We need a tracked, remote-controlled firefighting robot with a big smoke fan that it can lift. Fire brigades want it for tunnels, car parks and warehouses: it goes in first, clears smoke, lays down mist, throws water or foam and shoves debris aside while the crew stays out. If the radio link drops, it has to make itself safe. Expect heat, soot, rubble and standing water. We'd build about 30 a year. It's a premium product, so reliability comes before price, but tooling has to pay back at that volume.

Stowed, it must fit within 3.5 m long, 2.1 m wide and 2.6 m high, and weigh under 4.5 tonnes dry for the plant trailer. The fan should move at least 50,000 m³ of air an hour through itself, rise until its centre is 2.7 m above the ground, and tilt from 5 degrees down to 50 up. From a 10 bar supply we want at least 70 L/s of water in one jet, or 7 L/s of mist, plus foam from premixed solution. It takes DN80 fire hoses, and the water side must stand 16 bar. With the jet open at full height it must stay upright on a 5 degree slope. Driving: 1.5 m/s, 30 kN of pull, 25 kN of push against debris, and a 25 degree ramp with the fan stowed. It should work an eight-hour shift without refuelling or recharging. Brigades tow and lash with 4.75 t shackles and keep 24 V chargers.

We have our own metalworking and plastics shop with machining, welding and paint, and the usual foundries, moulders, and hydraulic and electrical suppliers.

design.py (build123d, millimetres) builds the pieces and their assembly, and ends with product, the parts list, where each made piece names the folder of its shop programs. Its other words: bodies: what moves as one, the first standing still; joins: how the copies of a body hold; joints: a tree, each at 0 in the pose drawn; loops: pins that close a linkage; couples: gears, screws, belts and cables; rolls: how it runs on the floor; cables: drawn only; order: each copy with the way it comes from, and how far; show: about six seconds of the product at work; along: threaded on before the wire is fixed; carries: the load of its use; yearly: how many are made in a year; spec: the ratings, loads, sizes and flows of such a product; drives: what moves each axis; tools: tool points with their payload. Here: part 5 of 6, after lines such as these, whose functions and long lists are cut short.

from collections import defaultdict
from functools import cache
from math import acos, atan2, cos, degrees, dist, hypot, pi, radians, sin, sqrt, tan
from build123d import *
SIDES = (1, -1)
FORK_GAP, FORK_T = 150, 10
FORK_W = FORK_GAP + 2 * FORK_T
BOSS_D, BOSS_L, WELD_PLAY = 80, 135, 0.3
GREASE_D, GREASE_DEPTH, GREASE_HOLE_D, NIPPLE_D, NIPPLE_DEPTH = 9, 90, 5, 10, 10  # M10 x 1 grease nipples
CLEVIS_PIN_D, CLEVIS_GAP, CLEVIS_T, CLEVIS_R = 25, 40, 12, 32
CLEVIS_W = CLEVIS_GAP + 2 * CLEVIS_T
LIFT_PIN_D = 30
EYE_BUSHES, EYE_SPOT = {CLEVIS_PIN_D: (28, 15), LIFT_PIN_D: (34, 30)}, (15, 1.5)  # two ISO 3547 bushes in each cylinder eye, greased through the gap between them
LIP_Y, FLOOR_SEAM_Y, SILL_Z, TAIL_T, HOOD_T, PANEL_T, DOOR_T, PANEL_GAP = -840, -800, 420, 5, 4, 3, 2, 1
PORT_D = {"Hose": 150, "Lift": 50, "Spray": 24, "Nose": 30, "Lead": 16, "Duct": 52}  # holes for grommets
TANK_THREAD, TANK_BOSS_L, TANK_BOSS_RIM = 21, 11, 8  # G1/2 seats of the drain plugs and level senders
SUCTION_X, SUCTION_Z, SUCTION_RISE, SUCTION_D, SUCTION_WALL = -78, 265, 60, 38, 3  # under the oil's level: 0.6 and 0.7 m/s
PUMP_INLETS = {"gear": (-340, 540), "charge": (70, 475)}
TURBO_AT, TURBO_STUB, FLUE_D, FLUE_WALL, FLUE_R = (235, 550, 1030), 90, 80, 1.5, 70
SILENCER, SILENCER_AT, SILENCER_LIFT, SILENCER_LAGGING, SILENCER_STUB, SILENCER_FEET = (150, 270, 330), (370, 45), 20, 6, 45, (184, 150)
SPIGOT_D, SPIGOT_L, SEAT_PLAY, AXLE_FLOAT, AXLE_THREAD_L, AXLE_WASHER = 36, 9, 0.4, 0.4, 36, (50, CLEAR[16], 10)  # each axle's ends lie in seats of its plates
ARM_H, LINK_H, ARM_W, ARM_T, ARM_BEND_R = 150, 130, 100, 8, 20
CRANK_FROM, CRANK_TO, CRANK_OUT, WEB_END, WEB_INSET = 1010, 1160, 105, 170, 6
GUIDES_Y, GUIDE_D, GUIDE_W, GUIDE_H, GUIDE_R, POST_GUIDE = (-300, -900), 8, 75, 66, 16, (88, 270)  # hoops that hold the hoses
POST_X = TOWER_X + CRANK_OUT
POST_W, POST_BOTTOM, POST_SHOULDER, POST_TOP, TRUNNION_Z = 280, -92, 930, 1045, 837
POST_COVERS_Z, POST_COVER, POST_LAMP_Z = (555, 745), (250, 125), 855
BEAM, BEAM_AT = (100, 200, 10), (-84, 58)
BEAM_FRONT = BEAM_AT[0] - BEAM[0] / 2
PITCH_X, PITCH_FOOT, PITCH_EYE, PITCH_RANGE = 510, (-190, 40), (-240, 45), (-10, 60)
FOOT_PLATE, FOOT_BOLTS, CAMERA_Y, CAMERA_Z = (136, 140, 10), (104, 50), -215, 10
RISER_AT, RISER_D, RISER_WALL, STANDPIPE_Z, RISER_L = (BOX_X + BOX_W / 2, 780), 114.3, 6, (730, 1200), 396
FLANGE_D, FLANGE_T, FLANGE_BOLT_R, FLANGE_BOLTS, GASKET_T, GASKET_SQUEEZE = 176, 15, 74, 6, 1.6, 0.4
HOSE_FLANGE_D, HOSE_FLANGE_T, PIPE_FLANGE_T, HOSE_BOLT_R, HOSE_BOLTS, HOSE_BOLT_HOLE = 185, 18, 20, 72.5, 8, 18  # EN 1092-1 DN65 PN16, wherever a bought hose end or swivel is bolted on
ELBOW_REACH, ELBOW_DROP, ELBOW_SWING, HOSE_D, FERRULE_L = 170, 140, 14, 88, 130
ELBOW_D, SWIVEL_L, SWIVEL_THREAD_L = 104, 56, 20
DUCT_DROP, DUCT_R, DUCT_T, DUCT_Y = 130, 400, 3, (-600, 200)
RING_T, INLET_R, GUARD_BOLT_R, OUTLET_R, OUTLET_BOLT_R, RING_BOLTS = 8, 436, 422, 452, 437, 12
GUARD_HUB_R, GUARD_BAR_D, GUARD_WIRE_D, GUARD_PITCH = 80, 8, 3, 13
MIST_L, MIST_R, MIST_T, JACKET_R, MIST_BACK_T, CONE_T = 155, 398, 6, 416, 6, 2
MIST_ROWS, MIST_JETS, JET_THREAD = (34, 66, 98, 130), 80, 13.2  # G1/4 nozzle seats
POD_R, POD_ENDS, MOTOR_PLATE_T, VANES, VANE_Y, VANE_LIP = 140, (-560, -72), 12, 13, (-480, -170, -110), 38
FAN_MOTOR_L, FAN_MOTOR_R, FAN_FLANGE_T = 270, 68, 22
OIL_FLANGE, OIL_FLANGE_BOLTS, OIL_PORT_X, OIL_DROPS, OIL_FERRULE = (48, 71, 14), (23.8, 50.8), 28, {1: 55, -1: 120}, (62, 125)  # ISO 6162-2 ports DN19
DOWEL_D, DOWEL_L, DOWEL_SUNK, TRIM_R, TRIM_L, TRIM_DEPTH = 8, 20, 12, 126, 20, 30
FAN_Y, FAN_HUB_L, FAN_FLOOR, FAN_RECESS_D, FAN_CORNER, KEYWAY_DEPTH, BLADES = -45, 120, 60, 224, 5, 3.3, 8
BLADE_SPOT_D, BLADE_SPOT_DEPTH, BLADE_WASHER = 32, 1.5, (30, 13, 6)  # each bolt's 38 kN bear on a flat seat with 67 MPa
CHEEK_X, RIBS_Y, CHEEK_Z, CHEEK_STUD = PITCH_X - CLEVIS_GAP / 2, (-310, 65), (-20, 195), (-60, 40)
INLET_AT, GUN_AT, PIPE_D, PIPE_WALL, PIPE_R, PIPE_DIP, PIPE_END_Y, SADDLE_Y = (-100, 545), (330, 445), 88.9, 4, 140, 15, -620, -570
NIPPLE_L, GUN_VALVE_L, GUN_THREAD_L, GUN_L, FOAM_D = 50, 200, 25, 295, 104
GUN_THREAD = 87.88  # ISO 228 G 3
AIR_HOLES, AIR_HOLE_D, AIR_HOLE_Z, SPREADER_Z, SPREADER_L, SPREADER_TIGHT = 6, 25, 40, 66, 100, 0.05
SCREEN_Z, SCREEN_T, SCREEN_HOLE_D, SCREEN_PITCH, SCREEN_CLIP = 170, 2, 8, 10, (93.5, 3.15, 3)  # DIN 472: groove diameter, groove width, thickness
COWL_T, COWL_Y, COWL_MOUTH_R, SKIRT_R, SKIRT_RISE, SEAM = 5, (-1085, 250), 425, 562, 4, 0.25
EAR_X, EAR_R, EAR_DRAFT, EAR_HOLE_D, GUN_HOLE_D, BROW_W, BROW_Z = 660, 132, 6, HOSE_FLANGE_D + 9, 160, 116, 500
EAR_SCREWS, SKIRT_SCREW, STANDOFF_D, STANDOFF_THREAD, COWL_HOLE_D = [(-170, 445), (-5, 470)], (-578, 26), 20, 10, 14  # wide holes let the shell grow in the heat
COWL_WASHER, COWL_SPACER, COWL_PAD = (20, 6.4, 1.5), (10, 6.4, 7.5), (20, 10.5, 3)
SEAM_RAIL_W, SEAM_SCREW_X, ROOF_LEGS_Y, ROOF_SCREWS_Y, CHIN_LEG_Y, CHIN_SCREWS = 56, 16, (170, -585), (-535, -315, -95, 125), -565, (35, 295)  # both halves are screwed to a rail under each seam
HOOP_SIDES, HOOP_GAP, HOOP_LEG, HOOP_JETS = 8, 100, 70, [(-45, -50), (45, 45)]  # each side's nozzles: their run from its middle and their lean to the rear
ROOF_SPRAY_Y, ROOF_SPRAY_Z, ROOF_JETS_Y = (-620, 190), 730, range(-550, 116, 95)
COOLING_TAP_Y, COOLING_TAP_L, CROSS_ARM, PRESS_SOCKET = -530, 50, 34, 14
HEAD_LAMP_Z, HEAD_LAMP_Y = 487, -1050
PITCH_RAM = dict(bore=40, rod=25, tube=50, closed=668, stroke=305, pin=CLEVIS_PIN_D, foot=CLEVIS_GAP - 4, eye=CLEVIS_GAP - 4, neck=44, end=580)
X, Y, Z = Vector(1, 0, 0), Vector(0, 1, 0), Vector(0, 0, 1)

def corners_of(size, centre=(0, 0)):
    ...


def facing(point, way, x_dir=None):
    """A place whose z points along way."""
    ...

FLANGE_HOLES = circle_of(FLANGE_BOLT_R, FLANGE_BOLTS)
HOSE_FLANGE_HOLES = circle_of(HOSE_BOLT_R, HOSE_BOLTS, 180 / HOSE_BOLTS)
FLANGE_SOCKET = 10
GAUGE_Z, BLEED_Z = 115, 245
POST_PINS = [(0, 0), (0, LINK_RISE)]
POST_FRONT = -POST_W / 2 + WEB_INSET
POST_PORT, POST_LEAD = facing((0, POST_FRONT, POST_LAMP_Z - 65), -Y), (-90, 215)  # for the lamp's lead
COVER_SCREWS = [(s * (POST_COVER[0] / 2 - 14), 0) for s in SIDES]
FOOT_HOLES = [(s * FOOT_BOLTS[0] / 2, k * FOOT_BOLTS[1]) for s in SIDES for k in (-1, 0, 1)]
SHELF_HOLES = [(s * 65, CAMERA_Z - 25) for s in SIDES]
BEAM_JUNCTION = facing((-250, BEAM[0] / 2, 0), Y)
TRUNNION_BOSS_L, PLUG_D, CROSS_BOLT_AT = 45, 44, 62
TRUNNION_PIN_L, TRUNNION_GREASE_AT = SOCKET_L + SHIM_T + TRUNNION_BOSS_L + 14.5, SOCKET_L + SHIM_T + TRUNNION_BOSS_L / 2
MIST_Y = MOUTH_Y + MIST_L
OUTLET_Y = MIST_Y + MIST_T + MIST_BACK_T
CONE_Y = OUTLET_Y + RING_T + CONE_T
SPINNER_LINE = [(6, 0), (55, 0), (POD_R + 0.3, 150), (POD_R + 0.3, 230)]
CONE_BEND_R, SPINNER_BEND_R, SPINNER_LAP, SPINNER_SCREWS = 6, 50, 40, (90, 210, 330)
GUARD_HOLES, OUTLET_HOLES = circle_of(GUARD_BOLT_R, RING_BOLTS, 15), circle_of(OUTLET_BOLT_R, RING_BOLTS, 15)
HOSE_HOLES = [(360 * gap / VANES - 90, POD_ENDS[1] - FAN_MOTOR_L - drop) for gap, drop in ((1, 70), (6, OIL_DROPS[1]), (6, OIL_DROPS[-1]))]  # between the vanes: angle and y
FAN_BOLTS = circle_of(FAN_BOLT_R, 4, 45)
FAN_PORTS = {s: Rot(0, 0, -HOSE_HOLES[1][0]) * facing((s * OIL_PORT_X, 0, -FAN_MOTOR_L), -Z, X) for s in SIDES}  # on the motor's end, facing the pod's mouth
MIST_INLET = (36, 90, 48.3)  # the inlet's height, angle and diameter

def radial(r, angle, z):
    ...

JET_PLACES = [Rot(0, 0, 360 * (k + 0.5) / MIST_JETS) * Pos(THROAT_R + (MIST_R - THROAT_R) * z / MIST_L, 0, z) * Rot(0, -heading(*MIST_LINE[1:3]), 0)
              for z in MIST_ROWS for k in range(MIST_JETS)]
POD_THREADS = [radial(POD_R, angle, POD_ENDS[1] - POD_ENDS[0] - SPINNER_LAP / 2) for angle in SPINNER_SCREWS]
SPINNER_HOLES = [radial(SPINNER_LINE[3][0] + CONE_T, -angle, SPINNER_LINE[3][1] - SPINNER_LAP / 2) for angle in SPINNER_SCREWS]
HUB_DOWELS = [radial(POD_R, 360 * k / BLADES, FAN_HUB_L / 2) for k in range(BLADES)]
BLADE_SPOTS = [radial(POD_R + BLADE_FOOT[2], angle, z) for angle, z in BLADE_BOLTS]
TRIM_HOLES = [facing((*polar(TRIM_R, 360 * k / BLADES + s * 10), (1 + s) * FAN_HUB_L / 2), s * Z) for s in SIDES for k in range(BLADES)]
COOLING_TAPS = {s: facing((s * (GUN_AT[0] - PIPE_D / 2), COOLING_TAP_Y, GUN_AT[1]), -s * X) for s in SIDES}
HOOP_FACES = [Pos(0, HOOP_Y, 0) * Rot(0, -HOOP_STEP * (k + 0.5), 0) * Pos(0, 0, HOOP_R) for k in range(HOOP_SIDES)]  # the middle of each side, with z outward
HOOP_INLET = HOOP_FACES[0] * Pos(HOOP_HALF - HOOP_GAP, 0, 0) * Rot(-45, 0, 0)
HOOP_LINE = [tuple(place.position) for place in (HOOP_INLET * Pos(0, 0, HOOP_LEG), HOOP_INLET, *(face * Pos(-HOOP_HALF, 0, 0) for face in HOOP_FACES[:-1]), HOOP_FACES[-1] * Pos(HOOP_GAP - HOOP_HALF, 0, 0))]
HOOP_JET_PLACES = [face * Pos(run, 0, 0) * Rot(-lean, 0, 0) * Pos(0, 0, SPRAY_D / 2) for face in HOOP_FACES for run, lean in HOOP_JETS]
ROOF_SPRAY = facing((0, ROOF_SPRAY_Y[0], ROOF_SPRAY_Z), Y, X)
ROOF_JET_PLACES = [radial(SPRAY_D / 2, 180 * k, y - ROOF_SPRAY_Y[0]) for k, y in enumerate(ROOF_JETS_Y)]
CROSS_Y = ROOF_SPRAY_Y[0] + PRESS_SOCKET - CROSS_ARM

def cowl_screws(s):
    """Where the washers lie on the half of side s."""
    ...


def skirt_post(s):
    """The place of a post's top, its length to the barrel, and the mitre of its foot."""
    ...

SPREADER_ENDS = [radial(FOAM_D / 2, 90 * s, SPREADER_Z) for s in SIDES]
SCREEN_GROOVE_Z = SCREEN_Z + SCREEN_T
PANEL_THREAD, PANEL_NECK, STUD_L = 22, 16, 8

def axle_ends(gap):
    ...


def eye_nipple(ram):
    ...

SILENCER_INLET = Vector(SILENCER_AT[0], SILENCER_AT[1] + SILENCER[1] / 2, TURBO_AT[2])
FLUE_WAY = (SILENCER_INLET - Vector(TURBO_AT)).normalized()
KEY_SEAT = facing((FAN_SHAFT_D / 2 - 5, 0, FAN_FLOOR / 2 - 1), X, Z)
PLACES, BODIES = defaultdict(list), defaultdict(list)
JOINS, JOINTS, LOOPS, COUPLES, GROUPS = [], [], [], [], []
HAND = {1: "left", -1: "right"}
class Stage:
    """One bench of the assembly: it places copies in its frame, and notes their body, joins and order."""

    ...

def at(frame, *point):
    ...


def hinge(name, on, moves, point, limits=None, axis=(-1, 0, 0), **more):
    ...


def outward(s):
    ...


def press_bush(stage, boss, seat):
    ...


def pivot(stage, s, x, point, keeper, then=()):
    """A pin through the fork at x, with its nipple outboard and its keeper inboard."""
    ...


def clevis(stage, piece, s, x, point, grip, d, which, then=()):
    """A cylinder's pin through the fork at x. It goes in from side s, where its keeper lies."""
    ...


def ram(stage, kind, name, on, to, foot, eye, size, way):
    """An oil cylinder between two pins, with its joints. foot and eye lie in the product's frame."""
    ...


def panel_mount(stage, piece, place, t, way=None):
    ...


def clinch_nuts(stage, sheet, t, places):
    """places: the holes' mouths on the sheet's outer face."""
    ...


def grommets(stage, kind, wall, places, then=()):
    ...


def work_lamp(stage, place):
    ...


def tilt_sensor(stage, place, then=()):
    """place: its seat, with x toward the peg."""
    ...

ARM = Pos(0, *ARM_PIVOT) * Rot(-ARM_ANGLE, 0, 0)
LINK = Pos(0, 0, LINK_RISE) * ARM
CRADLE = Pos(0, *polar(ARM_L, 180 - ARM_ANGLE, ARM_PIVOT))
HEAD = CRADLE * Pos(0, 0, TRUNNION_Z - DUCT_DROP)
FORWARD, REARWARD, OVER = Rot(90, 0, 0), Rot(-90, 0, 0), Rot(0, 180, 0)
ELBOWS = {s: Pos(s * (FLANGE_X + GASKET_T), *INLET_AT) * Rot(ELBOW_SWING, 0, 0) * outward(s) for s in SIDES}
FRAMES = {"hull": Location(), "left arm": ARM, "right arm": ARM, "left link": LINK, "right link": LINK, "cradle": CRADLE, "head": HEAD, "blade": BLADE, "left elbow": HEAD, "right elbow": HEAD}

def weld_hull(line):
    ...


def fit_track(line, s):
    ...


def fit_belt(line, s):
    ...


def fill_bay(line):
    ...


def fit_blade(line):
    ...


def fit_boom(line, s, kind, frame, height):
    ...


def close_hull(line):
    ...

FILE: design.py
def fit_cradle(line):
    cradle = Stage("head cradle", "cradle", CRADLE)
    beam = cradle.put("Cross beam", Pos(0, *BEAM_AT))
    bosses = {}
    for s in SIDES:
        cheek = cradle.put("Inner cheek", Pos(s * (POST_X - (FORK_W - FORK_T) / 2), 0, 0), s * X * 100, weld=beam)
        seat = facing((s * (POST_X - FORK_W / 2 - WEB_INSET), 0, TRUNNION_Z), s * X)
        bosses[cradle.put("Trunnion boss", seat, weld=cheek)] = seat * OVER
        webs = [cradle.put("Post front", Pos(s * POST_X, 0, 0), s * X * 200, weld=cheek),
                cradle.put("Post back", Pos(s * POST_X, -POST_FRONT, POST_SHOULDER - 215) * FORWARD, s * X * 200, weld=cheek)]
        cradle.put("Outer cheek", Pos(s * (POST_X + (FORK_W - FORK_T) / 2), 0, 0), s * X * 100, weld=webs)
    cradle.put("Hose guide", facing((POST_X - FORK_W / 2, *POST_GUIDE), -X, Y), weld="Inner cheek-1")
    for boss, seat in bosses.items():
        press_bush(cradle, boss, seat)
    for s in SIDES:
        for z in POST_COVERS_Z:
            x = POST_X + FORK_W / 2 + DOOR_T
            cradle.put("Post cover", Pos(s * (x - DOOR_T / 2), 0, z), s * X * 50)
            cradle.screws("Screw M6x10", [facing((s * x, y, z), s * X) for y, _ in COVER_SCREWS])
        grommets(cradle, "Spray", f"Inner cheek-{SIDES.index(s) + 1}", [facing((s * (POST_X - FORK_W / 2), *POST_LEAD), -s * X)])
        grommets(cradle, "Lead", f"Post front-{SIDES.index(s) + 1}", [Pos(s * POST_X, 0, 0) * POST_PORT])
        work_lamp(cradle, facing((s * POST_X, POST_FRONT, POST_LAMP_Z), -Y))
        foot, seat = Stage(f"{HAND[s]} ram foot", "cradle", CRADLE), Pos(s * PITCH_X, BEAM_FRONT, PITCH_FOOT[1]) * FORWARD
        plate = foot.put("Ram foot plate", seat)
        for k in SIDES:
            foot.put("Ram foot lug", Pos(s * PITCH_X + k * (CLEVIS_W - CLEVIS_T) / 2, *PITCH_FOOT), -Y * 150, weld=plate)
        cradle.take(foot, -Y * 150)
        cradle.screws("Bolt M10x20", [seat * Pos(x, z, FOOT_PLATE[2]) for x, z in FOOT_HOLES])
    cradle.screws("Junction box", [Pos(0, *BEAM_AT) * BEAM_JUNCTION])
    cradle.put("Camera shelf", way=-Y * 200)
    cradle.screws("Bolt M8x16", [facing((x, BEAM_FRONT - HOOD_T, z), -Y) for x, z in SHELF_HOLES])
    panel_mount(cradle, "Pan tilt camera", Pos(0, CAMERA_Y, CAMERA_Z), HOOD_T)
    line.take(cradle, -Y * 400)
    for s in SIDES:
        for pin in POST_PINS:
            pivot(line.on("cradle", CRADLE), s, POST_X, pin, 0, [-s * X * 60, Z * 1200])


def bolt_flange(stage, face, *pieces, nuts=False):
    """Gasket, the flanged unit's pieces with their bodies, and its bolts, on the flange face that looks along z."""
    stage.put("Hose gasket", face * Pos(0, 0, -GASKET_SQUEEZE / 2), Plane(face).z_dir * 30)
    stage.unit(Plane(face).z_dir * 30, *[(piece, face * Pos(0, 0, GASKET_T), body) for piece, body in pieces])
    for x, y in HOSE_FLANGE_HOLES:
        aside = Plane(face).y_dir * (200 if y > 0 else -200)
        stage.screws("Bolt M16x60" if nuts else "Bolt M16x35", [face * Pos(x, y, GASKET_T + HOSE_FLANGE_T)], then=[aside] * nuts)
        if nuts:
            seat = face * Pos(x, y, -HOSE_FLANGE_T) * OVER
            stage.put("Nut M16", seat, [Plane(seat).z_dir * 24, aside])

def fit_head(line):
    head = Stage("fan head", "head", HEAD)
    pod = head.put("Motor pod", Pos(0, POD_ENDS[1], 0) * FORWARD)
    clinch_nuts(head, pod, DUCT_T + 0.11, [Pos(0, POD_ENDS[1], 0) * FORWARD * place for place in POD_THREADS])
    head.put("Motor plate", Pos(0, POD_ENDS[1], 0) * REARWARD, weld=pod)
    vanes = [head.put("Guide vane", Rot(0, 90 + 360 * (k + 0.5) / VANES, 0), Y * 500, weld=pod) for k in range(VANES)]
    barrel = head.put("Fan barrel", Pos(0, DUCT_Y[1], 0) * FORWARD, Y * 600, weld=vanes)
    head.put("Inlet flange", Pos(0, DUCT_Y[1], 0) * REARWARD, weld=barrel)
    cone = head.put("Outlet cone", Pos(0, CONE_Y, 0) * REARWARD, -Y * 100, weld=barrel)
    rim = head.put("Outlet flange", Pos(0, OUTLET_Y + RING_T, 0) * FORWARD, weld=cone)
    seats = {}
    for s in SIDES:
        ribs = [head.put("Head rib", Pos(0, y, 0) * outward(s), s * X * 300, weld=barrel) for y in RIBS_Y]
        cheek = head.put("Head cheek", Pos(s * (CHEEK_X - CLEVIS_T / 2), 0, 0), s * X * 100, weld=ribs)
        head.put("Trunnion socket", facing((s * CHEEK_X, 0, DUCT_DROP), s * X, -s * Z), weld=cheek)
        web = head.put("Pitch lug web", Pos(s * PITCH_X, PITCH_EYE[0], PITCH_EYE[1] + 45), s * X * 200, weld=cheek)
        head.put("Pitch lug", Pos(s * (PITCH_X + (CLEVIS_W - CLEVIS_T) / 2), *PITCH_EYE), s * X * 200, weld=web)
        saddle = head.put("Pipe saddle", Pos(0, SADDLE_Y, 0) * Rot(0, s * degrees(atan2(*GUN_AT)), 0), weld=barrel)
        pipe = head.put("Monitor pipe" if s > 0 else "Foam pipe", way=Vector(s * 100, 0, 250), weld=[cheek, saddle])
        head.put("Pipe nipple", Pos(s * GUN_AT[0], PIPE_END_Y, GUN_AT[1]) * FORWARD, weld=pipe)
        head.put("Cooling tap", COOLING_TAPS[s], [-s * X * 20, Z * 300], weld=pipe)
        head.put("Pipe flange", ELBOWS[s] * Plane.YZ.location * Pos(0, 0, -GASKET_T - PIPE_FLANGE_T), weld=pipe)
        seats[s] = [head.put("Ear standoff", facing((s * (EAR_X - COWL_SPACER[2]), y, z), s * X), weld=cheek) for y, z in EAR_SCREWS]
        seats[s] += [head.put(f"{HAND[s].title()} skirt bracket", way=s * X * 200, weld=barrel), head.put("Skirt standoff", skirt_post(s)[0], weld=barrel)]
    roof = Stage("roof spray", "head", HEAD)
    rail = roof.put("Roof rail", weld=barrel)
    pipe = roof.put("Roof spray pipe", ROOF_SPRAY, -Y * 850, weld=rail)
    for place in ROOF_JET_PLACES:
        roof.put("Spray nozzle", ROOF_SPRAY * place, weld=pipe)
    head.take(roof, Z * 150)
    chin = head.put("Chin rail", way=-Z * 150, weld=[barrel, rim])
    head.put("Pipe cross", Pos(0, CROSS_Y, ROOF_SPRAY_Z), -Y * 100, crimp=pipe)
    head.put("Pipe end cap", facing((0, ROOF_SPRAY_Y[1], ROOF_SPRAY_Z), Y), crimp=pipe)

    for wall, r in ((pod, POD_R), (barrel, DUCT_R + DUCT_T)):
        grommets(head, "Duct", wall, [FORWARD * radial(r, angle, -y) for angle, y in HOSE_HOLES])
    motor = Pos(0, POD_ENDS[1], 0) * REARWARD
    head.unit(-Y * 1000, ("Fan motor", motor), ("Fan motor shaft", motor, "rotor"))
    head.screws("Cap screw M12x35", [motor * Pos(x, y, -FAN_FLANGE_T) * OVER for x, y in FAN_BOLTS], then=[-Y * 900])
    for piece, port in zip(("Feed hose end", "Return hose end"), FAN_PORTS.values()):
        head.put(piece, motor * port, -Y * 700)
        head.screws("Cap screw M10x30", [motor * port * Pos(x, y, OIL_FLANGE[2]) for x, y in corners_of(OIL_FLANGE_BOLTS)], then=[-Y * 700])
    spinner = Pos(0, POD_ENDS[0] + SPINNER_LAP - SPINNER_LINE[3][1], 0) * REARWARD
    head.put("Pod cone", spinner, -Y * 500)
    head.screws("Screw M6x10", [spinner * place for place in SPINNER_HOLES])
    hub = Pos(0, FAN_Y, 0) * REARWARD
    head.put("Fan key", hub * KEY_SEAT, [X * 20, Y * 300], "rotor")
    rotor = Stage("fan rotor", "rotor", HEAD * hub)
    centre = rotor.put("Fan hub")
    for k in range(BLADES):
        seat = Rot(0, 0, 360 * k / BLADES) * Pos(0, 0, FAN_HUB_L / 2)
        rotor.put("Blade dowel", HUB_DOWELS[k] * Pos(0, 0, -DOWEL_SUNK), press=centre)
        rotor.put("Fan blade", seat, Plane(seat).x_dir * 300)
        spots = [seat * spot * Pos(0, 0, -BLADE_SPOT_DEPTH) for spot in BLADE_SPOTS]
        rotor.screws("Blade washer", spots)
        rotor.screws("Bolt M12x50", [spot * Pos(0, 0, BLADE_WASHER[2]) for spot in spots])
    rotor.screws("Trim screw", TRIM_HOLES[::BLADES // 2])  # on the balancing machine; their number and places differ from rotor to rotor
    head.take(rotor, Y * 300)
    head.put("Hub washer", hub * Pos(0, 0, FAN_FLOOR), Y * 250, "rotor")
    head.screws("Bolt M12x30", [hub * Pos(0, 0, FAN_FLOOR + RING_T)], "rotor")
    guard = Pos(0, DUCT_Y[1] + RING_T, 0) * REARWARD
    head.put("Inlet guard", guard)
    head.screws("Bolt M8x20", [guard * Pos(x, y, GUARD_BAR_D + 1) for x, y in GUARD_HOLES])

    mist, mouth = Stage("mist ring", "head", HEAD), Pos(0, MIST_Y, 0) * FORWARD
    cone = mist.put("Mist cone", mouth)
    jacket = mist.put("Mist jacket", mouth * Pos(0, 0, -MIST_T), Y * 200, weld=cone)
    ring = mist.put("Mist back ring", Pos(0, OUTLET_Y, 0) * FORWARD, Y * 100, weld=[cone, jacket])
    mist.put("Mist elbow", Pos(0, MIST_Y + MIST_T - MIST_INLET[0], JACKET_R), weld=jacket)
    mist.put("Lamp post", Pos(0, HEAD_LAMP_Y, 0), weld=jacket)
    hoop = mist.put("Spray hoop", way=Y * 100, weld=ring)
    for place in HOOP_JET_PLACES:
        mist.put("Spray nozzle", place, weld=hoop)
    mist.put("Pipe end cap", facing(HOOP_LINE[-1], Vector(HOOP_LINE[-1]) - Vector(HOOP_LINE[-2])), [-Plane(HOOP_FACES[-1]).x_dir * 20, Z * 200], crimp=hoop)
    mist.screws("Mist nozzle", [mouth * place for place in JET_PLACES])
    seal = mist.copy("Mouth seal", Pos(0, COWL_Y[0], 0) * REARWARD)
    mist.steps.append({"put": [seal], "in_place": "wound"})
    JOINS.append([seal, jacket, "glue"])
    head.take(mist, -Y * 100)
    head.screws("Bolt M8x16", [Pos(0, OUTLET_Y, 0) * FORWARD * Pos(x, y, MIST_BACK_T) for x, y in OUTLET_HOLES])
    head.screws("Head camera", [facing((0, HEAD_LAMP_Y, HEAD_LAMP_Z), -Y)])
    guns = {s: Pos(s * GUN_AT[0], PIPE_END_Y - NIPPLE_L + GUN_THREAD_L, GUN_AT[1]) * FORWARD for s in SIDES}
    head.screws("Junction box", [facing((CHEEK_X, *CHEEK_STUD), X)])
    tilt_sensor(head, facing((-CHEEK_X, *CHEEK_STUD), -X, Y))
    for s in SIDES:
        head.put("Monitor valve" if s > 0 else "Foam valve", guns[s], -Y * 500)
    for s in SIDES:
        feet = [place * Pos(0, 0, -COWL_SPACER[2]) for place in cowl_screws(s)]
        for foot, seat in zip(feet, seats[s] + [rail] * len(ROOF_SCREWS_Y) + [chin] * len(CHIN_SCREWS)):
            head.put("Cowl pad", foot, glue=seat)
        head.put(f"{HAND[s].title()} cowl", way=s * X * 700)
        head.screws("Cowl spacer", feet)
        head.screws("Cowl washer", cowl_screws(s))
        head.screws("Cowl screw", [place * Pos(0, 0, COWL_WASHER[2]) for place in cowl_screws(s)])
    head.put("Monitor nozzle", guns[1] * Pos(0, 0, GUN_VALVE_L), -Y * 350)
    foam = Stage("foam gun", "head", HEAD * guns[-1] * Pos(0, 0, GUN_VALVE_L))
    tube = foam.put("Foam barrel")
    foam.put("Foam jet", way=-Z * 60, press=tube)
    foam.put("Foam spreader", SPREADER_ENDS[0] * Pos(0, 0, -(FOAM_D + SPREADER_L) / 2), press=tube)
    foam.put("Foam screen", Pos(0, 0, SCREEN_Z))
    foam.put("Screen clip", Pos(0, 0, SCREEN_GROOVE_Z + 0.05))
    head.take(foam, -Y * 350)
    line.take(head, Vector(0, -900, 500))
    hinge("pitch", "cradle", "head", at(HEAD, 0, 0, DUCT_DROP), PITCH_RANGE)
    hinge("fan", "head", "rotor", at(HEAD, 0, FAN_Y, 0), axis=Y)

    fitted, cradle = line.on("head", HEAD), line.on("cradle", CRADLE)
    for s in SIDES:
        socket = facing((s * CHEEK_X, 0, DUCT_DROP), s * X, -s * Z)
        fitted.put("Trunnion pin", socket, s * X * 320)
        fitted.screws("Grease nipple", [socket * Pos(0, 0, TRUNNION_PIN_L)], then=[s * X * 150])
        fitted.screws("Bolt M10x80", [socket * radial(BOSS_D / 2, 90, CROSS_BOLT_AT)])
        cradle.put("Hole plug", facing((s * (POST_X + FORK_W / 2), 0, TRUNNION_Z), s * X), snap=f"Outer cheek-{SIDES.index(s) + 1}")
        ram(line, "Pitch", f"{HAND[s]} pitch ram", "cradle", "head", at(CRADLE, s * PITCH_X, *PITCH_FOOT), at(HEAD, s * PITCH_X, *PITCH_EYE), PITCH_RAM, [-Y * 100, s * X * 400])
        clevis(cradle, "Clevis pin", s, PITCH_X, PITCH_FOOT, CLEVIS_W, CLEVIS_PIN_D, "pitch foot")
        clevis(fitted, "Clevis pin", s, PITCH_X, PITCH_EYE, CLEVIS_W, CLEVIS_PIN_D, "pitch eye")
        elbow = line.on(f"{HAND[s]} elbow", HEAD)
        bolt_flange(fitted, ELBOWS[s] * Plane.YZ.location * Pos(0, 0, -GASKET_T), ("Water swivel", "head"), ("Swivel sleeve", elbow.body))
        hinge(f"{HAND[s]} swivel", "head", elbow.body, at(HEAD * ELBOWS[s], SWIVEL_L / 2, 0, 0), PITCH_RANGE, X, holds_by="load")  # its hose keeps it hanging as the head pitches
        elbow.put("Head elbow", ELBOWS[s], s * X * 60)
        bolt_flange(elbow, ELBOWS[s] * Pos(ELBOW_REACH, 0, -ELBOW_DROP) * OVER, ("Hose end", elbow.body), nuts=True)


def fit_riser(line, s):
    foot = Pos(s * RISER_AT[0], RISER_AT[1], STANDPIPE_Z[1] + GASKET_T)
    riser, sunk = Stage(f"{HAND[s]} riser", frame=foot), FLANGE_T - FLANGE_SOCKET
    tube = riser.put("Riser", Pos(0, 0, sunk))
    riser.put("Riser flange", way=-Z * 50, weld=tube)
    riser.put("Pipe flange", Pos(0, 0, RISER_L - PIPE_FLANGE_T), weld=tube)
    riser.screws("Pressure gauge", [facing((0, -RISER_D / 2, sunk + GAUGE_Z), -Y)])
    tap = facing((0, RISER_D / 2, sunk + BLEED_Z), Y, (s, 0, 0.4))
    riser.unit(Y * 60, ("Bleed valve", tap), ("Bleed lever", tap))
    line.put("Flange gasket", foot * Pos(0, 0, -GASKET_T - GASKET_SQUEEZE / 2))
    line.take(riser, Z * 800)
    for x, y in FLANGE_HOLES:
        line.screws("Bolt M10x45", [foot * Pos(x, y, FLANGE_T)])
        line.put("Nut M10", foot * Pos(x, y, -GASKET_T - FLANGE_T) * OVER, [-Z * 20, s * X * 200 if s * x > 0 and y > 1 else Vector(0, 200, 50) if y > 1 else -Y * 200])
    bolt_flange(line, foot * Pos(0, 0, RISER_L), ("Hose end", "hull"))


LINE = Stage("robot")
weld_hull(LINE)
fit_blade(LINE)
for side in SIDES:
    fit_track(LINE, side)
fill_bay(LINE)
for side in SIDES:
    fit_boom(LINE, side, "arm", ARM, ARM_H)
close_hull(LINE)
for side in SIDES:
    fit_belt(LINE, side)
    fit_boom(LINE, side, "link", LINK, LINK_H)
    fit_riser(LINE, side)
fit_cradle(LINE)
fit_head(LINE)


# ---------------------------------------------------------------- hoses and cables
BEND_DIAMETERS = 3.4
HOSE, LEAD, LIVE, BRAID = "black rubber", "black plastic", "red plastic", "#dedcd8 plastic"


def held(body, point, way):
    """A point of a line, and its direction there, in the product's frame; both are given in the frame of the body that holds it."""
    frame = FRAMES[body]
    return [body, at(frame, *point), [round(v, 4) for v in (frame * Pos(Vector(way).normalized())).position - frame.position]]


def laid(radius, body, *corners):
    """The points of a line that runs straight from corner to corner, with bends of that radius."""
    corners = [Vector(c) for c in corners]
    ways = [(b - a).normalized() for a, b in zip(corners, corners[1:])]
    points = [held(body, corners[0], ways[0])]
    for corner, before, after in zip(corners[1:], ways, ways[1:]):
        run = radius * tan(radians(before.get_angle(after)) / 2)
        points += [held(body, corner - before * run, before), held(body, corner + after * run, after)]
    return points + [held(body, corners[-1], ways[-1])]


def line(d, finish, *legs):
    """A hose or cable. Each leg is one held point, or a body and the corners along it; between legs the line hangs free."""
    return {"d": d, "finish": finish, "through": [p for leg in legs for p in ([leg] if isinstance(leg, list) else laid(BEND_DIAMETERS * d, *leg))]}


# Supply rails
#   Battery, 24 V: two 12 V 72 Ah in series and the 55 A alternator; a 250 A fuse on the plus post, then the isolator and the starter.
#   Feed, 24 V 15 A: from the isolator through the 20 A feed fuse to the relay board's J1.
#   Charging, 24 V 20 A: from the tail socket through its own 20 A fuse to the isolator's battery post, so it works with the isolator off; minus to the engine.
#   Logic, 24 V 3 A, fuse F1: J3 to controller and radio, and from the controller's looms to panel, cameras and sensors.
#   Drive, 24 V 7 A, fuse F2 and the stop relays K1 and K4 in series: J3 to the controller's valve outputs, and on to F4.
#   Engine, 24 V 1 A, from the drive rail through F4: by relay K5 and J5 to the engine's run input, by relay K3 and J5 to the starter's relay.
#   Lamps, 24 V 4.5 A, fuse F3 and relay K2: J4 to the front, rear and cradle junction boxes.
# Stopping
#   Each stop relay hangs on one contact of the tail button (J2) and one stop relay of the radio (J6), which opens on the operator's stop button or a lost link.
#   Either cuts the drive rail: engine and starter stop, pumps and valves centre, the spring brakes close and the counterbalance valves hold the boom.
#   The gun valves lose their supply with it, and their springs shut them, damped to 5 s against water hammer. Only the sprays on cowl and tracks run on.
#   The stop stays latched until the operator resets it (J3). For an ordinary stop, or on a gas alarm, the controller drops K5.
# Drives and their controller outputs
#   Engine: its speed is set over the engine CAN lead (J1939). If it droops by a tenth, the controller takes back the fan pump, then the travel pumps.
#   Travel motors and fan motor: each its own pump, two coils a pump, by the pump loom. Their speed pickups: a lead each.
#   Lift, pitch and blade cylinders and the travel brakes: a section each of the valve bank, by the valve loom.
#   Monitor and foam valves (1 A while held open, and a shut signal each), head camera, fan pickup: head junction box, head loom, cradle junction box, boom loom.
# Inputs
#   Engine speed, oil pressure and coolant temperature: the engine CAN lead. Hull tilt sensor, and the oil's level and temperature: a lead each.
#   Arm and head tilt sensors, pan-tilt camera: cradle junction box. Blade tilt sensor, fuel level and range sensors: front junction box.
#   Operator panel, rear camera, gas detector, beacon, boom switches: rear junction box. Aerials: a coaxial lead each to the radio.
#   Lift, pitch and blade angles are each that link's tilt less the hull's.
# Against tipping
#   At full lift the weight, with empty tanks and a wet head, holds 24.6 kN m about the rear idlers. Monitor and fan turn it back with 15.3 kN m, and the foam gun would add 2.2.
#   Slope: guns open or shut, lift and travel stop at 24 degrees with the boom down, falling evenly to 6 degrees at full lift, which leaves a margin of 1.3 or more.
#   Only the way back stays free, and one gun opens at a time. Stowed, that is with both boom switches covered and both guns shut, it climbs 30 degrees.
#   Speed: the full 1.5 m/s only stowed and on less than 15 degrees; otherwise the travel pumps are held to 0.2 m/s, and above that speed lift and guns stay locked.
#   The spring brakes stop it with 7 m/s2 at most, where the tracks slide. From 0.2 m/s, at the slope limit and with the jet on, it then rocks 0.3 of the 6 degrees
#   to its balance point, and from full speed 1.2 of 24 degrees.
# Hoses slide in their hoops and grommets, and share their slack over the joints; in the bay, on the cradle and on the head they are tied in bundles.
CABLES = [
    line(HOSE_D, BRAID,  # left water hose
         held("hull", (793, 780, 1730), (0, 0, 1)),
         held("left link", (800, -534, 307), (0, -0.91, -0.42)),
         held("left link", (830, -877, 7), (0, -0.9, -0.44)),
         held("left elbow", (836, -34, 281), (0, -0.24, 0.97))),
    line(HOSE_D, BRAID,  # right water hose
         held("hull", (-793, 780, 1730), (0, 0, 1)),
         held("right link", (-800, -534, 307), (0, -0.91, -0.42)),
         held("right link", (-830, -877, 7), (0, -0.9, -0.44)),
         held("right elbow", (-836, -34, 281), (0, -0.24, 0.97))),
    line(40, HOSE, ("head", (-240, -745, 445), (-147, -745, 445), (0, -841, 482), (0, -919, 482))),  # mist feed
    line(14, HOSE, ("head", at(COOLING_TAPS[1], 0, 0, COOLING_TAP_L), at(COOLING_TAPS[1], 0, 0, 2 * COOLING_TAP_L), (100, CROSS_Y, ROOF_SPRAY_Z), (CROSS_ARM, CROSS_Y, ROOF_SPRAY_Z))),  # cowl spray, left feed
    line(14, HOSE, ("head", at(COOLING_TAPS[-1], 0, 0, COOLING_TAP_L), at(COOLING_TAPS[-1], 0, 0, 2 * COOLING_TAP_L), (-100, CROSS_Y, ROOF_SPRAY_Z), (-CROSS_ARM, CROSS_Y, ROOF_SPRAY_Z))),  # cowl spray, right feed
    line(14, HOSE, ("head", (0, CROSS_Y - CROSS_ARM, ROOF_SPRAY_Z), (0, CROSS_Y - 2 * CROSS_ARM, ROOF_SPRAY_Z), at(HOOP_INLET, 0, 0, 2 * HOOP_LEG), HOOP_LINE[0])),  # cowl spray, on to the hoop
    line(FLUE_D, "stainless steel", ("hull", Vector(TURBO_AT) + FLUE_WAY * TURBO_STUB, SILENCER_INLET - FLUE_WAY * SILENCER_STUB)),  # exhaust, lined and lagged bellows
    line(30, HOSE,  # fan motor, feed
         ("hull", (85, -230, 632), (160, -230, 632), (243, -6, 656), (311, 427, 732), (336, 892, 1031), (407, 930, 1152), (574, 930, 1152), (577, 942, 1406), (577, 940, 1420)),
         ("left arm", (577, -280, 86), (577, -940, 86), (572, -975, 106)),
         ("cradle", (569, 76, 170), (569, 76, 315), (569, 104, 350)),
         ("head", (545, 115, 0), (545, 86, 38), (454, 114, 285), (126, -397, 511), (30, -397, 121))),
    line(30, HOSE,  # fan motor, return
         ("hull", (85, -230, 560), (159, -230, 560), (286, 87, 648), (342, 373, 782), (388, 850, 1056), (431, 930, 1108), (585, 930, 1108), (613, 969, 1229), (613, 940, 1420)),
         ("left arm", (613, -280, 86), (613, -940, 86), (608, -975, 106)),
         ("cradle", (594, 95, 170), (594, 95, 315), (594, 123, 350)),
         ("head", (580, 135, 0), (580, 112, 31), (463, 94, 353), (126, -462, 511), (30, -462, 121))),
    line(38, HOSE, ("hull", (-150, 860, 860), (-255, 860, 860), (-350, 1095, 1178), (-350, 1165, 1178))),  # coolant, hot
    line(38, HOSE, ("hull", (-380, 1165, 465), (-380, 1125, 465), (-241, 800, 600), (-150, 800, 600))),  # coolant, cold
    line(46, HOSE, ("hull", (SUCTION_X, PUMP_INLETS["gear"][0], SUCTION_Z + SUCTION_RISE), (SUCTION_X, *PUMP_INLETS["gear"]))),  # gear pump, convoluted suction hose
    line(46, HOSE, ("hull", (SUCTION_X, PUMP_INLETS["charge"][0], SUCTION_Z + SUCTION_RISE), (SUCTION_X, *PUMP_INLETS["charge"]))),  # charge pump, convoluted suction hose
    line(24, HOSE, ("hull", (100, 110, 525), (154, 110, 525), (465, 228, 605), (465, 288, 605))),  # left travel motor, forward
    line(24, HOSE, ("hull", (-35, -60, 495), (-35, -60, 450), (-41, 107, 330), (-318, 320, 550), (-425, 320, 550))),  # right travel motor, forward
    line(24, HOSE, ("hull", (100, 50, 525), (142, 50, 525), (465, 238, 550), (465, 288, 550))),  # left travel motor, reverse
    line(24, HOSE, ("hull", (35, -60, 495), (35, -60, 467), (55, 71, 269), (-389, 375, 550), (-425, 375, 550))),  # right travel motor, reverse
    line(18, HOSE, ("hull", (0, -335, 528), (0, -335, 514), (0, -275, 342), (0, -275, 328))),  # gear pump to valve bank
    line(22, HOSE, ("hull", (0, 0, 255), (0, 42, 255), (339, 301, 381), (365, 992, 453), (370, 1165, 465))),  # valve bank to oil cooler
    line(18, HOSE, ("hull", (100, -110, 530), (150, -110, 530), (218, 142, 565), (316, 1045, 475), (325, 1165, 465))),  # pump cases to oil cooler
    line(22, HOSE, ("hull", (330, 1165, 1178), (330, 1145, 1178), (-43, 354, 1138), (-416, -100, 868), (-432, -115, 677), (-346, -115, 677))),  # oil cooler to tank
    line(14, HOSE,  # fan motor, case drain
         ("hull", (-254, -115, 677), (-229, -115, 677), (-59, -100, 890), (233, 546, 1184), (488, 890, 1175), (609, 890, 1175), (646, 975, 1354), (595, 963, 1418), (595, 965, 1440)),
         ("left arm", (595, -280, 112), (595, -932, 112), (590, -965, 131)),
         ("cradle", (566, 111, 215), (566, 111, 300), (566, 131, 322)),
         ("head", (530, 160, -20), (530, 105, 53), (444, 44, -145), (280, -132, -370), (215, -407, -410), (58, -407, -110), (41, -407, -32), (41, -342, -32))),
    line(12, HOSE, ("hull", (793, 701, 918), (793, 677, 918), (742, 640, 918), (471, 640, 918), (389, 515, 912), (468, 515, 912))),  # left spray feed
    line(14, HOSE,  # left lift cylinder, up
         ("hull", (42, -215, 328), (42, -215, 366), (207, 139, 494), (238, 203, 526), (345, 568, 806), (467, 730, 999), (527, 730, 999), (580, 661, 984), (580, 640, 975)),
         ("left lift ram barrel", (-15, -99, 200), (-15, -99, 310))),
    line(14, HOSE,  # left lift cylinder, down
         ("hull", (18, -235, 328), (18, -235, 367), (220, 205, 518), (306, 373, 615), (378, 590, 779), (463, 730, 981), (532, 730, 981), (610, 666, 987), (610, 640, 975)),
         ("left lift ram barrel", (15, -99, 200), (15, -99, 310))),
    line(12, HOSE, ("hull", (425, 390, 612), (404, 390, 612), (72, 120, 385), (72, 120, 495))),  # left travel motor, case drain
    line(10, HOSE, ("hull", (30, -75, 328), (30, -75, 359), (465, 350, 484), (465, 350, 515))),  # left brake release
    line(12, HOSE, ("hull", (-793, 701, 918), (-793, 669, 918), (-710, 640, 918), (-473, 640, 918), (-387, 515, 912), (-468, 515, 912))),  # right spray feed
    line(14, HOSE,  # right lift cylinder, up
         ("hull", (-42, -215, 328), (-42, -215, 389), (-9, 162, 364), (-128, 248, 352), (-243, 338, 546), (-411, 678, 916), (-470, 730, 999), (-528, 730, 999), (-580, 657, 983), (-580, 640, 975)),
         ("right lift ram barrel", (15, -99, 200), (15, -99, 310))),
    line(14, HOSE,  # right lift cylinder, down
         ("hull", (-18, -235, 328), (-18, -235, 385), (-25, 263, 332), (-321, 309, 587), (-432, 705, 886), (-460, 730, 981), (-540, 730, 981), (-610, 665, 986), (-610, 640, 975)),
         ("right lift ram barrel", (-15, -99, 200), (-15, -99, 310))),
    line(12, HOSE, ("hull", (-425, 390, 612), (-391, 390, 612), (-337, 473, 461), (-72, 120, 406), (-72, 120, 495))),  # right travel motor, case drain
    line(10, HOSE, ("hull", (-30, -75, 328), (-30, -75, 374), (-89, -12, 362), (-208, 460, 375), (-465, 350, 487), (-465, 350, 515))),  # right brake release
    line(12, HOSE,  # blade cylinder, up
         ("hull", (20, -125, 328), (20, -125, 403), (447, -450, 497), (446, -844, 542), (95, -952, 616), (95, -1028, 657), (95, -1060, 541), (95, -1057, 386), (95, -1088, 375)),
         ("blade ram barrel", (95, -25, 135), (95, -25, 236), (34, -9, 236))),
    line(12, HOSE,  # blade cylinder, down
         ("hull", (45, -125, 328), (45, -125, 360), (441, -431, 536), (453, -837, 559), (145, -953, 616), (145, -1017, 651), (145, -1060, 580), (145, -1058, 301), (145, -1088, 290)),
         ("blade ram barrel", (145, 12, 15), (145, -10, 76), (35, -2, 76))),
    line(12, HOSE,  # pitch cylinders, up
         ("hull", (-20, -175, 328), (-20, -175, 364), (-81, -365, 403), (-118, -150, 388), (-118, -150, 570), (-124, -119, 662), (-191, 145, 696), (-220, 256, 714), (-464, 862, 1110), (-490, 925, 1150), (-566, 925, 1150), (-569, 932, 1411), (-569, 935, 1420)),
         ("right arm", (-569, -280, 78), (-569, -920, 78)),
         ("cradle", (-580, 0, 168), (-580, -140, 168)),
         ("right pitch ram barrel", (-30, -86, 100), (-22, -86, 100))),
    line(12, HOSE,  # from one pitch cylinder to the other, up
         ("right pitch ram barrel", (22, -86, 150), (32, -86, 150)),
         ("cradle", (-410, -170, 167), (-410, -95, 167), (410, -95, 167), (410, -170, 167)),
         ("left pitch ram barrel", (-32, -86, 150), (-22, -86, 150))),
    line(12, HOSE,  # pitch cylinders, down
         ("hull", (-45, -175, 328), (-45, -175, 343), (-118, -125, 483), (-118, -125, 582), (-121, -36, 659), (-190, 208, 707), (-206, 265, 730), (-481, 921, 1109), (-522, 925, 1110), (-566, 925, 1110), (-621, 932, 1410), (-621, 935, 1420)),
         ("right arm", (-621, -280, 78), (-621, -920, 78)),
         ("cradle", (-596, 0, 168), (-596, -140, 168)),
         ("right pitch ram barrel", (-30, -86, 150), (-22, -86, 150))),
    line(12, HOSE,  # from one pitch cylinder to the other, down
         ("right pitch ram barrel", (22, -86, 100), (32, -86, 100)),
         ("cradle", (-394, -170, 167), (-394, -110, 167), (394, -110, 167), (394, -170, 167)),
         ("left pitch ram barrel", (-32, -86, 100), (-22, -86, 100))),
    line(10, HOSE, ("hull", (-37, -642, 709), (-60, -642, 709), (-264, -281, 697), (-354, -118, 694), (-357, 357, 704), (-257, 460, 740), (-239, 460, 740))),  # fuel feed
    line(10, HOSE, ("hull", (-245, 690, 760), (-454, 690, 760), (-209, -15, 678), (-170, -118, 676), (-33, -403, 698), (9, -589, 709), (9, -596, 709))),  # fuel return
    line(13, LIVE, ("hull", (215, -42, 416), (215, -42, 464), (215, -218, 463), (215, -218, 416))),  # battery link
    line(13, LIVE, ("hull", (425, 10, 414), (425, 26, 414), (359, 645, 790), (275, 1048, 1148), (264, 1222, 1320), (264, 1244, 1320))),  # battery fuse to isolator
    line(13, LIVE, ("hull", (251, 1255, 1320), (197, 1255, 1320), (239, 1034, 1096), (309, 655, 710), (288, 560, 610), (247, 560, 610))),  # isolator to starter
    line(13, LEAD, ("hull", (425, -218, 416), (425, -218, 460), (247, 700, 550), (150, 700, 550))),  # battery minus to engine
    line(8, LIVE, ("hull", (215, 760, 760), (215, 740, 760), (195, 660, 610), (195, 640, 610))),  # alternator to starter
    line(6, LIVE, ("hull", (269, 1255, 1320), (316, 1255, 1320))),  # isolator to feed fuse
    line(6, LIVE, ("hull", (260, 1255, 1329), (260, 1255, 1376))),  # isolator's battery post to the charging socket's fuse
    line(6, LIVE, ("hull", (269, 1255, 1385), (316, 1255, 1385))),  # that fuse to the charging socket
    line(6, LEAD, ("hull", (325, 1244, 1385), (325, 1215, 1385), (-108, 880, 1140), (-108, 880, 1030))),  # charging socket, minus to engine
    line(6, LIVE,  # relay board, plus, from the feed fuse
         ("hull", (167, 77, 801), (167, 77, 817), (183, 125, 842), (183, 178, 842), (156, 367, 1117), (205, 624, 1182), (325, 1238, 1320), (325, 1244, 1320))),
    line(6, LEAD, ("hull", (159, 77, 801), (159, 77, 817), (177, 125, 842), (177, 187, 842), (110, 288, 860), (110, 300, 860))),  # relay board, minus
    line(6, LEAD,  # stop button
         ("hull", (142, 77, 796), (142, 77, 810), (143, 125, 842), (143, 180, 842), (208, 320, 1085), (301, 627, 1211), (425, 1237, 1320), (425, 1243, 1320))),
    line(6, LEAD, ("hull", (122, 77, 796), (122, 77, 809), (137, 110, 842), (137, 187, 842), (-191, 317, 927), (-200, 620, 848), (-200, 620, 830))),  # engine loom
    line(8, LEAD, ("hull", (67, -9, 796), (67, -9, 836), (-21, -22, 841), (-185, -38, 842), (-185, -5, 842))),  # relay board to controller
    line(8, LEAD, ("hull", (-162, 33, 840), (-123, 33, 840))),  # controller to radio
    line(6, LEAD, ("hull", (56, 77, 796), (56, 77, 820), (10, 20, 842), (-17, 20, 842))),  # the radio's stop relays
    line(6, LEAD, ("hull", (-167, 45, 846), (-167, 70, 846), (-140, 115, 846), (-140, 195, 846), (-250, 290, 870), (-240, 365, 887), (-205, 365, 887))),  # engine CAN
    line(5, LEAD, ("hull", (-171, 45, 839), (-171, 70, 839), (-143, 115, 839), (-143, 188, 839), (-388, 143, 785), (-430, 80, 780), (-430, 57, 780))),  # hull tilt sensor
    line(5, LEAD, ("hull", (-166, 45, 839), (-166, 70, 839), (-137, 115, 839), (-137, 198, 839), (-201, 189, 721), (-280, -138, 711), (-350, -285, 692), (-350, -292, 692))),  # oil level sender
    line(5, LEAD, ("hull", (-216, -968, 496), (-216, -938, 496), (-53, -851, 694), (250, -666, 722), (250, -655, 722))),  # fuel level sender
    line(5, LEAD,  # blade tilt sensor
         ("hull", (-200, -968, 457), (-200, -945, 457), (0, -865, 420), (240, -960, 370), (240, -1050, 370), (240, -1075, 330)),
         ("blade", (245, 350, 65), (300, 270, 80), (352, 270, 80))),
    line(10, LEAD, ("hull", (-300, 45, 842), (-300, 213, 842), (-233, 159, 931), (-168, -184, 875), (-42, -410, 591), (95, -225, 304), (95, -225, 289))),  # valve loom
    line(6, LEAD, ("hull", (-177, 45, 840), (-177, 197, 840), (-168, 172, 681), (-66, 80, 692), (-55, 80, 692))),  # pump loom
    line(6, LEAD, ("hull", (0, 40, 692), (0, -40, 692))),  # pump loom, on to the second pump
    line(6, LEAD, ("hull", (30, -120, 692), (40, -200, 701), (40, -200, 675))),  # pump loom, on to the fan pump
    line(5, LEAD, ("hull", (-180, 45, 846), (-180, 186, 846), (338, 301, 771), (465, 350, 650), (465, 350, 639))),  # left travel pickup
    line(5, LEAD, ("hull", (-184, 45, 840), (-184, 183, 840), (-465, 350, 653), (-465, 350, 639))),  # right travel pickup
    line(6, LEAD, ("hull", (-223, 45, 842), (-223, 189, 842), (-436, 184, 721), (-456, -831, 628), (-200, -951, 503), (-200, -968, 503))),  # front sensors
    line(6, LEAD,  # front lamps
         ("hull", (82, 77, 796), (82, 77, 811), (60, 124, 842), (60, 184, 842), (208, 237, 687), (-81, -636, 725), (-136, -848, 695), (-184, -952, 496), (-184, -968, 496))),
    line(6, LEAD, ("hull", (-217, 45, 842), (-217, 186, 842), (9, 365, 1208), (-230, 1243, 1352), (-230, 1251, 1352))),  # rear panel and sensors
    line(6, LEAD, ("hull", (92, 77, 796), (92, 77, 809), (97, 119, 842), (97, 179, 842), (92, 359, 1128), (-214, 1243, 1359), (-214, 1251, 1359))),  # rear lamps
    line(11, LEAD,  # boom loom
         ("hull", (-260, 45, 842), (-260, 177, 842), (-483, 890, 1170), (-551, 890, 1170), (-587, 933, 1413), (-587, 935, 1420)),
         ("right arm", (-587, -280, 78), (-587, -920, 78)),
         ("cradle", (-500, 60, 60), (-487, 47, 60), (-250, 40, 81), (-250, 0, 81))),
    line(6, LEAD,  # cradle lamps
         ("hull", (102, 77, 796), (102, 77, 831), (103, 107, 842), (103, 214, 842), (-129, 307, 1002), (-493, 890, 1145), (-557, 890, 1145), (-603, 933, 1414), (-603, 935, 1420)),
         ("right arm", (-603, -280, 78), (-603, -920, 78)),
         ("cradle", (-500, 44, 60), (-492, 36, 60), (-294, 28, 61), (-234, 22, 74), (-234, 0, 74))),
    line(5, LEAD, ("hull", (-177, -968, 480), (-177, -939, 480), (435, -845, 609), (435, -972, 678), (364, -1040, 686), (364, -1051, 686))),  # left range sensor
    line(5, LEAD,  # left nose lamp
         ("hull", (-184, -968, 464), (-184, -946, 464), (445, -838, 605), (445, -977, 681), (507, -978, 712), (529, -978, 712), (590, -971, 670), (590, -993, 670))),
    line(5, LEAD,  # left tail lamp
         ("hull", (-207, 1251, 1375), (-207, 1236, 1375), (507, 955, 1165), (533, 955, 1165), (580, 968, 1332), (595, 981, 1400), (595, 1020, 1400), (595, 1050, 1642))),
    line(5, LEAD,  # left aerial
         ("hull", (-20, 45, 842), (-20, 176, 842), (244, 359, 862), (500, 900, 1075), (531, 900, 1075), (557, 903, 1165), (635, 890, 1492), (595, 919, 1691), (595, 948, 1704), (595, 972, 1778), (595, 972, 1784))),
    line(5, LEAD, ("hull", (-216, -968, 464), (-216, -948, 464), (-435, -941, 661), (-435, -972, 678), (-364, -1040, 686), (-364, -1051, 686))),  # right range sensor
    line(5, LEAD,  # right nose lamp
         ("hull", (-223, -968, 480), (-223, -934, 480), (-445, -937, 659), (-445, -977, 681), (-507, -978, 712), (-529, -978, 712), (-590, -971, 670), (-590, -993, 670))),
    line(5, LEAD,  # right tail lamp
         ("hull", (-214, 1251, 1391), (-214, 1239, 1391), (-270, 1200, 1391), (-503, 955, 1130), (-532, 955, 1130), (-595, 979, 1400), (-595, 1020, 1400), (-595, 1050, 1642))),
    line(5, LEAD,  # right aerial
         ("hull", (-100, 45, 842), (-100, 163, 842), (-203, 341, 861), (-467, 900, 1075), (-530, 900, 1075), (-581, 894, 1190), (-557, 903, 1498), (-595, 918, 1691), (-595, 948, 1704), (-595, 972, 1778), (-595, 972, 1784))),
    line(5, LEAD, ("hull", (-230, 1251, 1375), (-230, 1170, 1375), (-455, 645, 1245), (-490, 645, 1245))),  # right boom switch
    line(5, LEAD, ("hull", (-490, 635, 1245), (-455, 635, 1245), (-330, 600, 1385), (330, 600, 1385), (455, 640, 1245), (490, 640, 1245))),  # left boom switch, in series with the right
    line(6, LEAD, ("hull", (-230, 1251, 1398), (-230, 1226, 1398), (40, 1241, 1320), (40, 1264, 1320))),  # operator panel
    line(6, LEAD, ("hull", (-246, 1251, 1391), (-246, 1231, 1391), (-212, 1206, 1375), (-170, 1252, 1320), (-170, 1266, 1320))),  # rear camera
    line(6, LEAD, ("hull", (-253, 1251, 1375), (-253, 1213, 1375), (-290, 1250, 1320), (-290, 1266, 1320))),  # gas detector
    line(6, LEAD, ("hull", (-246, 1251, 1359), (-246, 1215, 1359), (-420, 1245, 1320), (-420, 1266, 1320))),  # beacon
    line(6, LEAD, ("cradle", (-227, 0, 58), (-227, 31, 58), (-124, -19, -59), (0, -215, -38), (0, -215, -12))),  # pan-tilt camera

    line(5, LEAD,  # left post lamp
         ("cradle", (-234, 0, 42), (-234, 34, 42), (361, -44, 173), (619, -90, 215), (644, -90, 215), (698, -103, 769), (700, -113, 790), (700, -152, 790), (700, -174, 805), (700, -174, 817))),
    line(5, LEAD,  # left arm tilt sensor
         ("cradle", (-215, -17, 58), (580, -21, 0), (580, 0, 0)),
         ("left arm", (600, -1150, -40), (600, -1142, -42), (595, -978, -170), (595, -939, -150))),
    line(5, LEAD,  # right post lamp
         ("cradle", (-250, 0, 35), (-250, 24, 35), (-503, -36, 167), (-613, -90, 215), (-644, -90, 215), (-696, -99, 733), (-700, -110, 790), (-700, -142, 790), (-700, -174, 802), (-700, -174, 817))),
    line(5, LEAD,  # right arm tilt sensor
         ("cradle", (-285, -17, 58), (-290, -17, 58), (-580, -21, 0), (-580, 0, 0)),
         ("right arm", (-600, -1150, -40), (-600, -1142, -42), (-595, -979, -170), (-595, -939, -150))),
    line(5, LEAD,  # head tilt sensor
         ("cradle", (-266, 0, 74), (-266, 23, 74), (-595, -71, 547), (-595, -75, 560)),
         ("head", (-560, 62, 110), (-560, 62, 172), (-560, -62, 181), (-560, -62, 102), (-523, -60, 40), (-510, -60, 40))),
    line(10, LEAD,  # head loom
         ("cradle", (-273, 0, 58), (-273, 69, 58), (590, -68, 518), (590, -75, 540)),
         ("head", (590, 62, 110), (590, 62, 165), (590, -62, 191), (590, -62, 98), (548, -60, 17), (524, -60, 17))),
    line(6, LEAD, ("head", (524, -76, 24), (553, -76, 24), (528, -113, -82), (404, -152, -223), (203, -421, -387), (56, -421, -106), (50, -421, -13), (50, -342, -13))),  # fan pickup
    line(6, LEAD, ("head", (524, -60, 63), (553, -60, 63), (485, -265, 258), (405, -470, 500), (350, -560, 570), (350, -585, 570))),  # monitor valve
    line(6, LEAD, ("head", (524, -76, 56), (562, -76, 56), (510, -208, 216), (141, -411, 400), (-310, -555, 570), (-310, -585, 570))),  # foam valve
    line(6, LEAD, ("head", (524, -44, 56), (555, -44, 56), (492, -209, 241), (229, -566, 417), (0, -1036, 487), (0, -1044, 487))),  # head camera
]

# ---------------------------------------------------------------- pieces
S355, S235, DC01, STAINLESS, WEAR, CRMO = "structural steel S355", "mild steel S235", "steel DC01", "stainless steel 304", "wear steel 450 HB", "alloy steel 42CrMo4"
RED, BLACK, GREY, BRIGHT = "#d9202f paint", "#17181b paint", "#2e3035 paint", "stainless steel"
PITCHES = {3: 0.5, 5: 0.8, 6: 1, 8: 1.25, 10: 1.5, 12: 1.75, 16: 2, PANEL_THREAD: 1.5, JET_THREAD: 1.337, TANK_THREAD: 1.814, GUN_THREAD: 2.309}


def made(material, finish, *names):
    return {name: {"folder": name.lower().replace(" ", "_"), "material": material, "finish": finish} for name in names}


def thread(male, d, place, length, pitch=None):
    return {"male": male, "d": d, "pitch": pitch or PITCHES[d], "from": at(place, 0, 0, 0), "to": at(place, 0, 0, -length)}


def thread_holes(d, depth, places):
    return [thread(False, d, place, depth) for place in places]


def neck(d, length, pitch=None):
    return [thread(True, d, Location(), length, pitch)]


def bought(what, material, finish, grams, threads=()):
    return {"bought": what, "material": material, "finish": finish, "grams": grams, **({"threads": list(threads)} if threads else {})}


def wheel_unit(shaft, rim, what, length, grams, ends=2):
    return {shaft: bought(what, "steel", "blackened steel", 15 * length, thread_holes(16, AXLE_THREAD_L, axle_ends(length)[-ends:])), rim: bought(what, "steel", BLACK, grams)}


def ram_unit(kind, size, barrel, rod):
    what = f"hydraulic cylinder {size['bore']}/{size['rod']} x {size['stroke']}, eyes bored {EYE_BUSHES[size['pin']][0]} H7 and tapped for grease nipples, " + ("250 bar" if kind == "Blade" else "180 bar, with counterbalance valve")
    nipple = [thread(False, NIPPLE_D, eye_nipple(size), NIPPLE_DEPTH - 1, 1)]
    return {f"{kind} ram barrel": bought(what, "steel", BLACK, barrel, nipple), f"{kind} ram rod": bought(what, "steel, hard chromed", "chrome", rod, nipple),
            **({f"{kind} ram valve": bought(what, "steel", "zinc steel", 1900)} if kind != "Blade" else {})}


TRAVEL_DRIVE = "hydraulic travel motor 45 cm3 with planetary gearbox 30:1, spring brake, disconnect for towing and speed pickup, 300 bar"
ADJUSTER = "track adjuster: grease cylinder with oil damper and preset recoil spring 142 x 32, preloaded to 56 kN, 103 kN at its 55 mm stroke"  # reversing at peak torque puts 54 kN on the idler
FAN_MOTOR = "axial piston motor 60 cm3, 280 bar, ISO 3019-2 flange 125, keyed shaft 35, rear ports, run-down valve, speed pickup"
ENGINE = "four-cylinder turbo diesel engine 75 kW at 2,600 rpm, SAE 4 housing, 24 V starter, 55 A alternator, air cleaner, electronic governor and senders on CAN J1939"
STOP = "emergency stop button 22 mm, 40 mm head, twist release, 2 NC"
SWIVEL = "ball-bearing swivel joint, 76 mm bore, flange PN16 to G3, 16 bar"
GUN_VALVE = "DN80, full bore, G3 union ends, 16 bar, normally closed: spring-return actuator 24 V 24 W with damper, shut signal and hand override"
DRAIN_VALVE = "press-fit ball valve 22 mm with lever, 16 bar"
PANEL_NECK_THREAD, STUD_THREAD, PIPE_PLUG_THREAD = neck(PANEL_THREAD, PANEL_NECK), neck(8, STUD_L), neck(JET_THREAD, 8)
GUN_THREADS = thread_holes(GUN_THREAD, GUN_THREAD_L + 1, [facing((0, 0, 0), -Z), Pos(0, 0, GUN_VALVE_L)])
PIECES = {
    **made(S355, RED, "Hull side", "Tower plate", "Blade lug", "Nose plate", "Nose lug", "Nose rib", "Bulkhead", "Tow lug"),
    **made(S235, RED, "Hull floor", "Tail plate", "Tower back", "Tower foot", "Engine bearer", "Mount pad", "Shelf", "Battery stop", "Cleat", "Angle cleat", "Hood", "Pod side"),
    **made(DC01, RED, "Left lamp pod", "Right lamp pod", "Pod facet", "Side door", "Box wrap", "Box cover", "Post cover", "Service hatch"),
    **made(DC01, BLACK, "Front grille", "Tail grille", "Scoop top", "Scoop side", "Scoop flange", "Box guard", "Battery strap", "Fan barrel", "Outlet cone",
           "Guide vane", "Motor pod", "Pod cone", "Adjuster cover"),
    **made(DC01, GREY, "Fuel trough", "Fuel tank end", "Fuel tank top", "Oil trough", "Oil tank end", "Oil tank top"),
    **made(S235, BLACK, "Deck plate", "Aerial bracket", "Hose guide", "Tank foot", "Camera shelf", "Outlet flange", "Inlet flange", "Motor plate", "Pipe saddle", "Ear standoff", "Left skirt bracket", "Right skirt bracket",
           "Skirt standoff", "Roof rail", "Chin rail"),
    **made(S355, BLACK, "Track cover plate", "Track frame plate", "Motor bracket", "Motor gusset", "Track frame top", "Adjuster anchor", "Frame web", "Outrigger", "Outrigger pad",
           "Yoke guide", "Yoke rail", "Yoke pad", "Yoke arm", "Yoke back",
           "Left arm side", "Right arm side", "Link side", "Boom web", "Lug plate", "Lug cheek", "Pivot boss", "Ram foot plate", "Ram foot lug", "Head rib", "Head cheek", "Pitch lug",
           "Pitch lug web", "Trunnion socket", "Trunnion boss", "Cross beam"),
    **made(S355, GREY, "Blade board", "Blade beam", "Blade end", "Push arm", "Blade ram lug", "Inner cheek", "Outer cheek"),
    **made(S235, GREY, "Post front", "Post back"),
    **made(S235, "zinc steel", "Pin keeper", "Ram keeper"),
    **made(WEAR, BLACK, "Sprocket"),
    **made(WEAR, "blackened steel", "Axle washer"),
    **made(WEAR, GREY, "Wear strip"),
    **made(CRMO, "blackened steel", "Pivot pin", "Ram foot pin", "Ram eye pin", "Clevis pin", "Trunnion pin"),
    **made("phosphor bronze", "bronze", "Pivot bush"),
    **made(STAINLESS, BRIGHT, "Exhaust pipe", "Spray pipe", "Standpipe cap", "Standpipe stay", "Inlet stub", "Riser", "Riser flange", "Pipe flange", "Monitor pipe", "Foam pipe",
           "Foam screen", "Rating plate", "Drain pipe", "Roof spray pipe", "Spray hoop"),
    **made(STAINLESS, BLACK, "Mist cone", "Mist jacket", "Mist back ring", "Lamp post", "Standpipe"),
    "Standpipe flange": {"folder": "riser_flange", "material": STAINLESS, "finish": BLACK},
    **made("rubber EPDM", "black rubber", "Flange gasket", "Hose gasket"),
    **made("aluminium 6061-T6", "black anodised aluminium", "Fan hub", "Foam jet"),
    **made("aluminium 6061-T6", "#e4e2da paint", "Foam barrel"),
    **made("aluminium A356", BLACK, "Fan blade"),
    **made(S355, "zinc steel", "Hub washer"),
    **made("PC V0", RED, "Left cowl", "Right cowl"),
    **made("FR4", "green plastic", "Relay board"),
    **{name: {"bought": "ISO4017 " + name[5:]} for name in PLACES if name.startswith("Bolt M")},
    **{name: {"bought": "ISO7380 " + name[6:]} for name in PLACES if name.startswith("Screw M")},
    **{name: {"bought": "ISO4762 " + name[10:]} for name in PLACES if name.startswith("Cap screw M")},
    **{name: bought(f"wrapped bronze bush ISO 3547 {d} x {EYE_BUSHES[d][0]} x {EYE_BUSHES[d][1]}, CuSn8, with grease pockets", "phosphor bronze", "bronze", grams)
       for name, d, grams in (("Lift eye bush", LIFT_PIN_D, 52), ("Clevis eye bush", CLEVIS_PIN_D, 16))},
    "Cowl screw": bought("button head screw M6 x 16, ISO 7380, A2-70, with nylon locking patch", "stainless steel", BRIGHT, 4.5, neck(6, 16)),
    "Cowl washer": bought("large washer 6.4 x 20 x 1.5", "stainless steel", BRIGHT, 3),
    "Cowl spacer": bought("spacer sleeve 6.4 x 10 x 7.5", "stainless steel", BRIGHT, 3),
    "Cowl pad": bought("self-adhesive silicone rubber washer 10.5 x 20 x 3", "silicone", "black rubber", 1),
    "Blade washer": bought("heavy washer 13 x 30 x 6, DIN 7349", "steel", "zinc steel", 27),
    "Shim pack": bought("pack of shim washers 40.5 x 60, in steps of 0.5", "steel", "blackened steel", 48),
    "Clinch nut": {"bought": "CLINCH M6"},
    "Wing screw": bought("wing screw M6 x 12, DIN 316, zinc steel", "zinc steel", "zinc steel", 10, neck(6, 12)),
    "Panel nut": bought("panel nut M22 x 1.5", "brass", "nickel", 10, thread_holes(PANEL_THREAD, 6, [Pos(0, 0, 6)])),
    "Grease nipple": bought("grease nipple M10x1, DIN 71412 A, straight", "zinc steel", "zinc steel", 6, neck(NIPPLE_D, 5.5, 1)),
    "Hole plug": bought("snap-in hole plug 44 mm", "PA6", "black plastic", 8),
    **{f"{kind} grommet": bought(f"snap-in rubber grommet for a {d} mm hole", "rubber NBR", "black rubber", round(d / 4)) for kind, d in PORT_D.items()},
    "Fan key": bought("parallel key DIN6885 A 10 x 8 x 50, steel C45", "steel", "steel", 30),
    "Blade dowel": {"bought": f"ISO2338 {DOWEL_D}x{DOWEL_L}"},
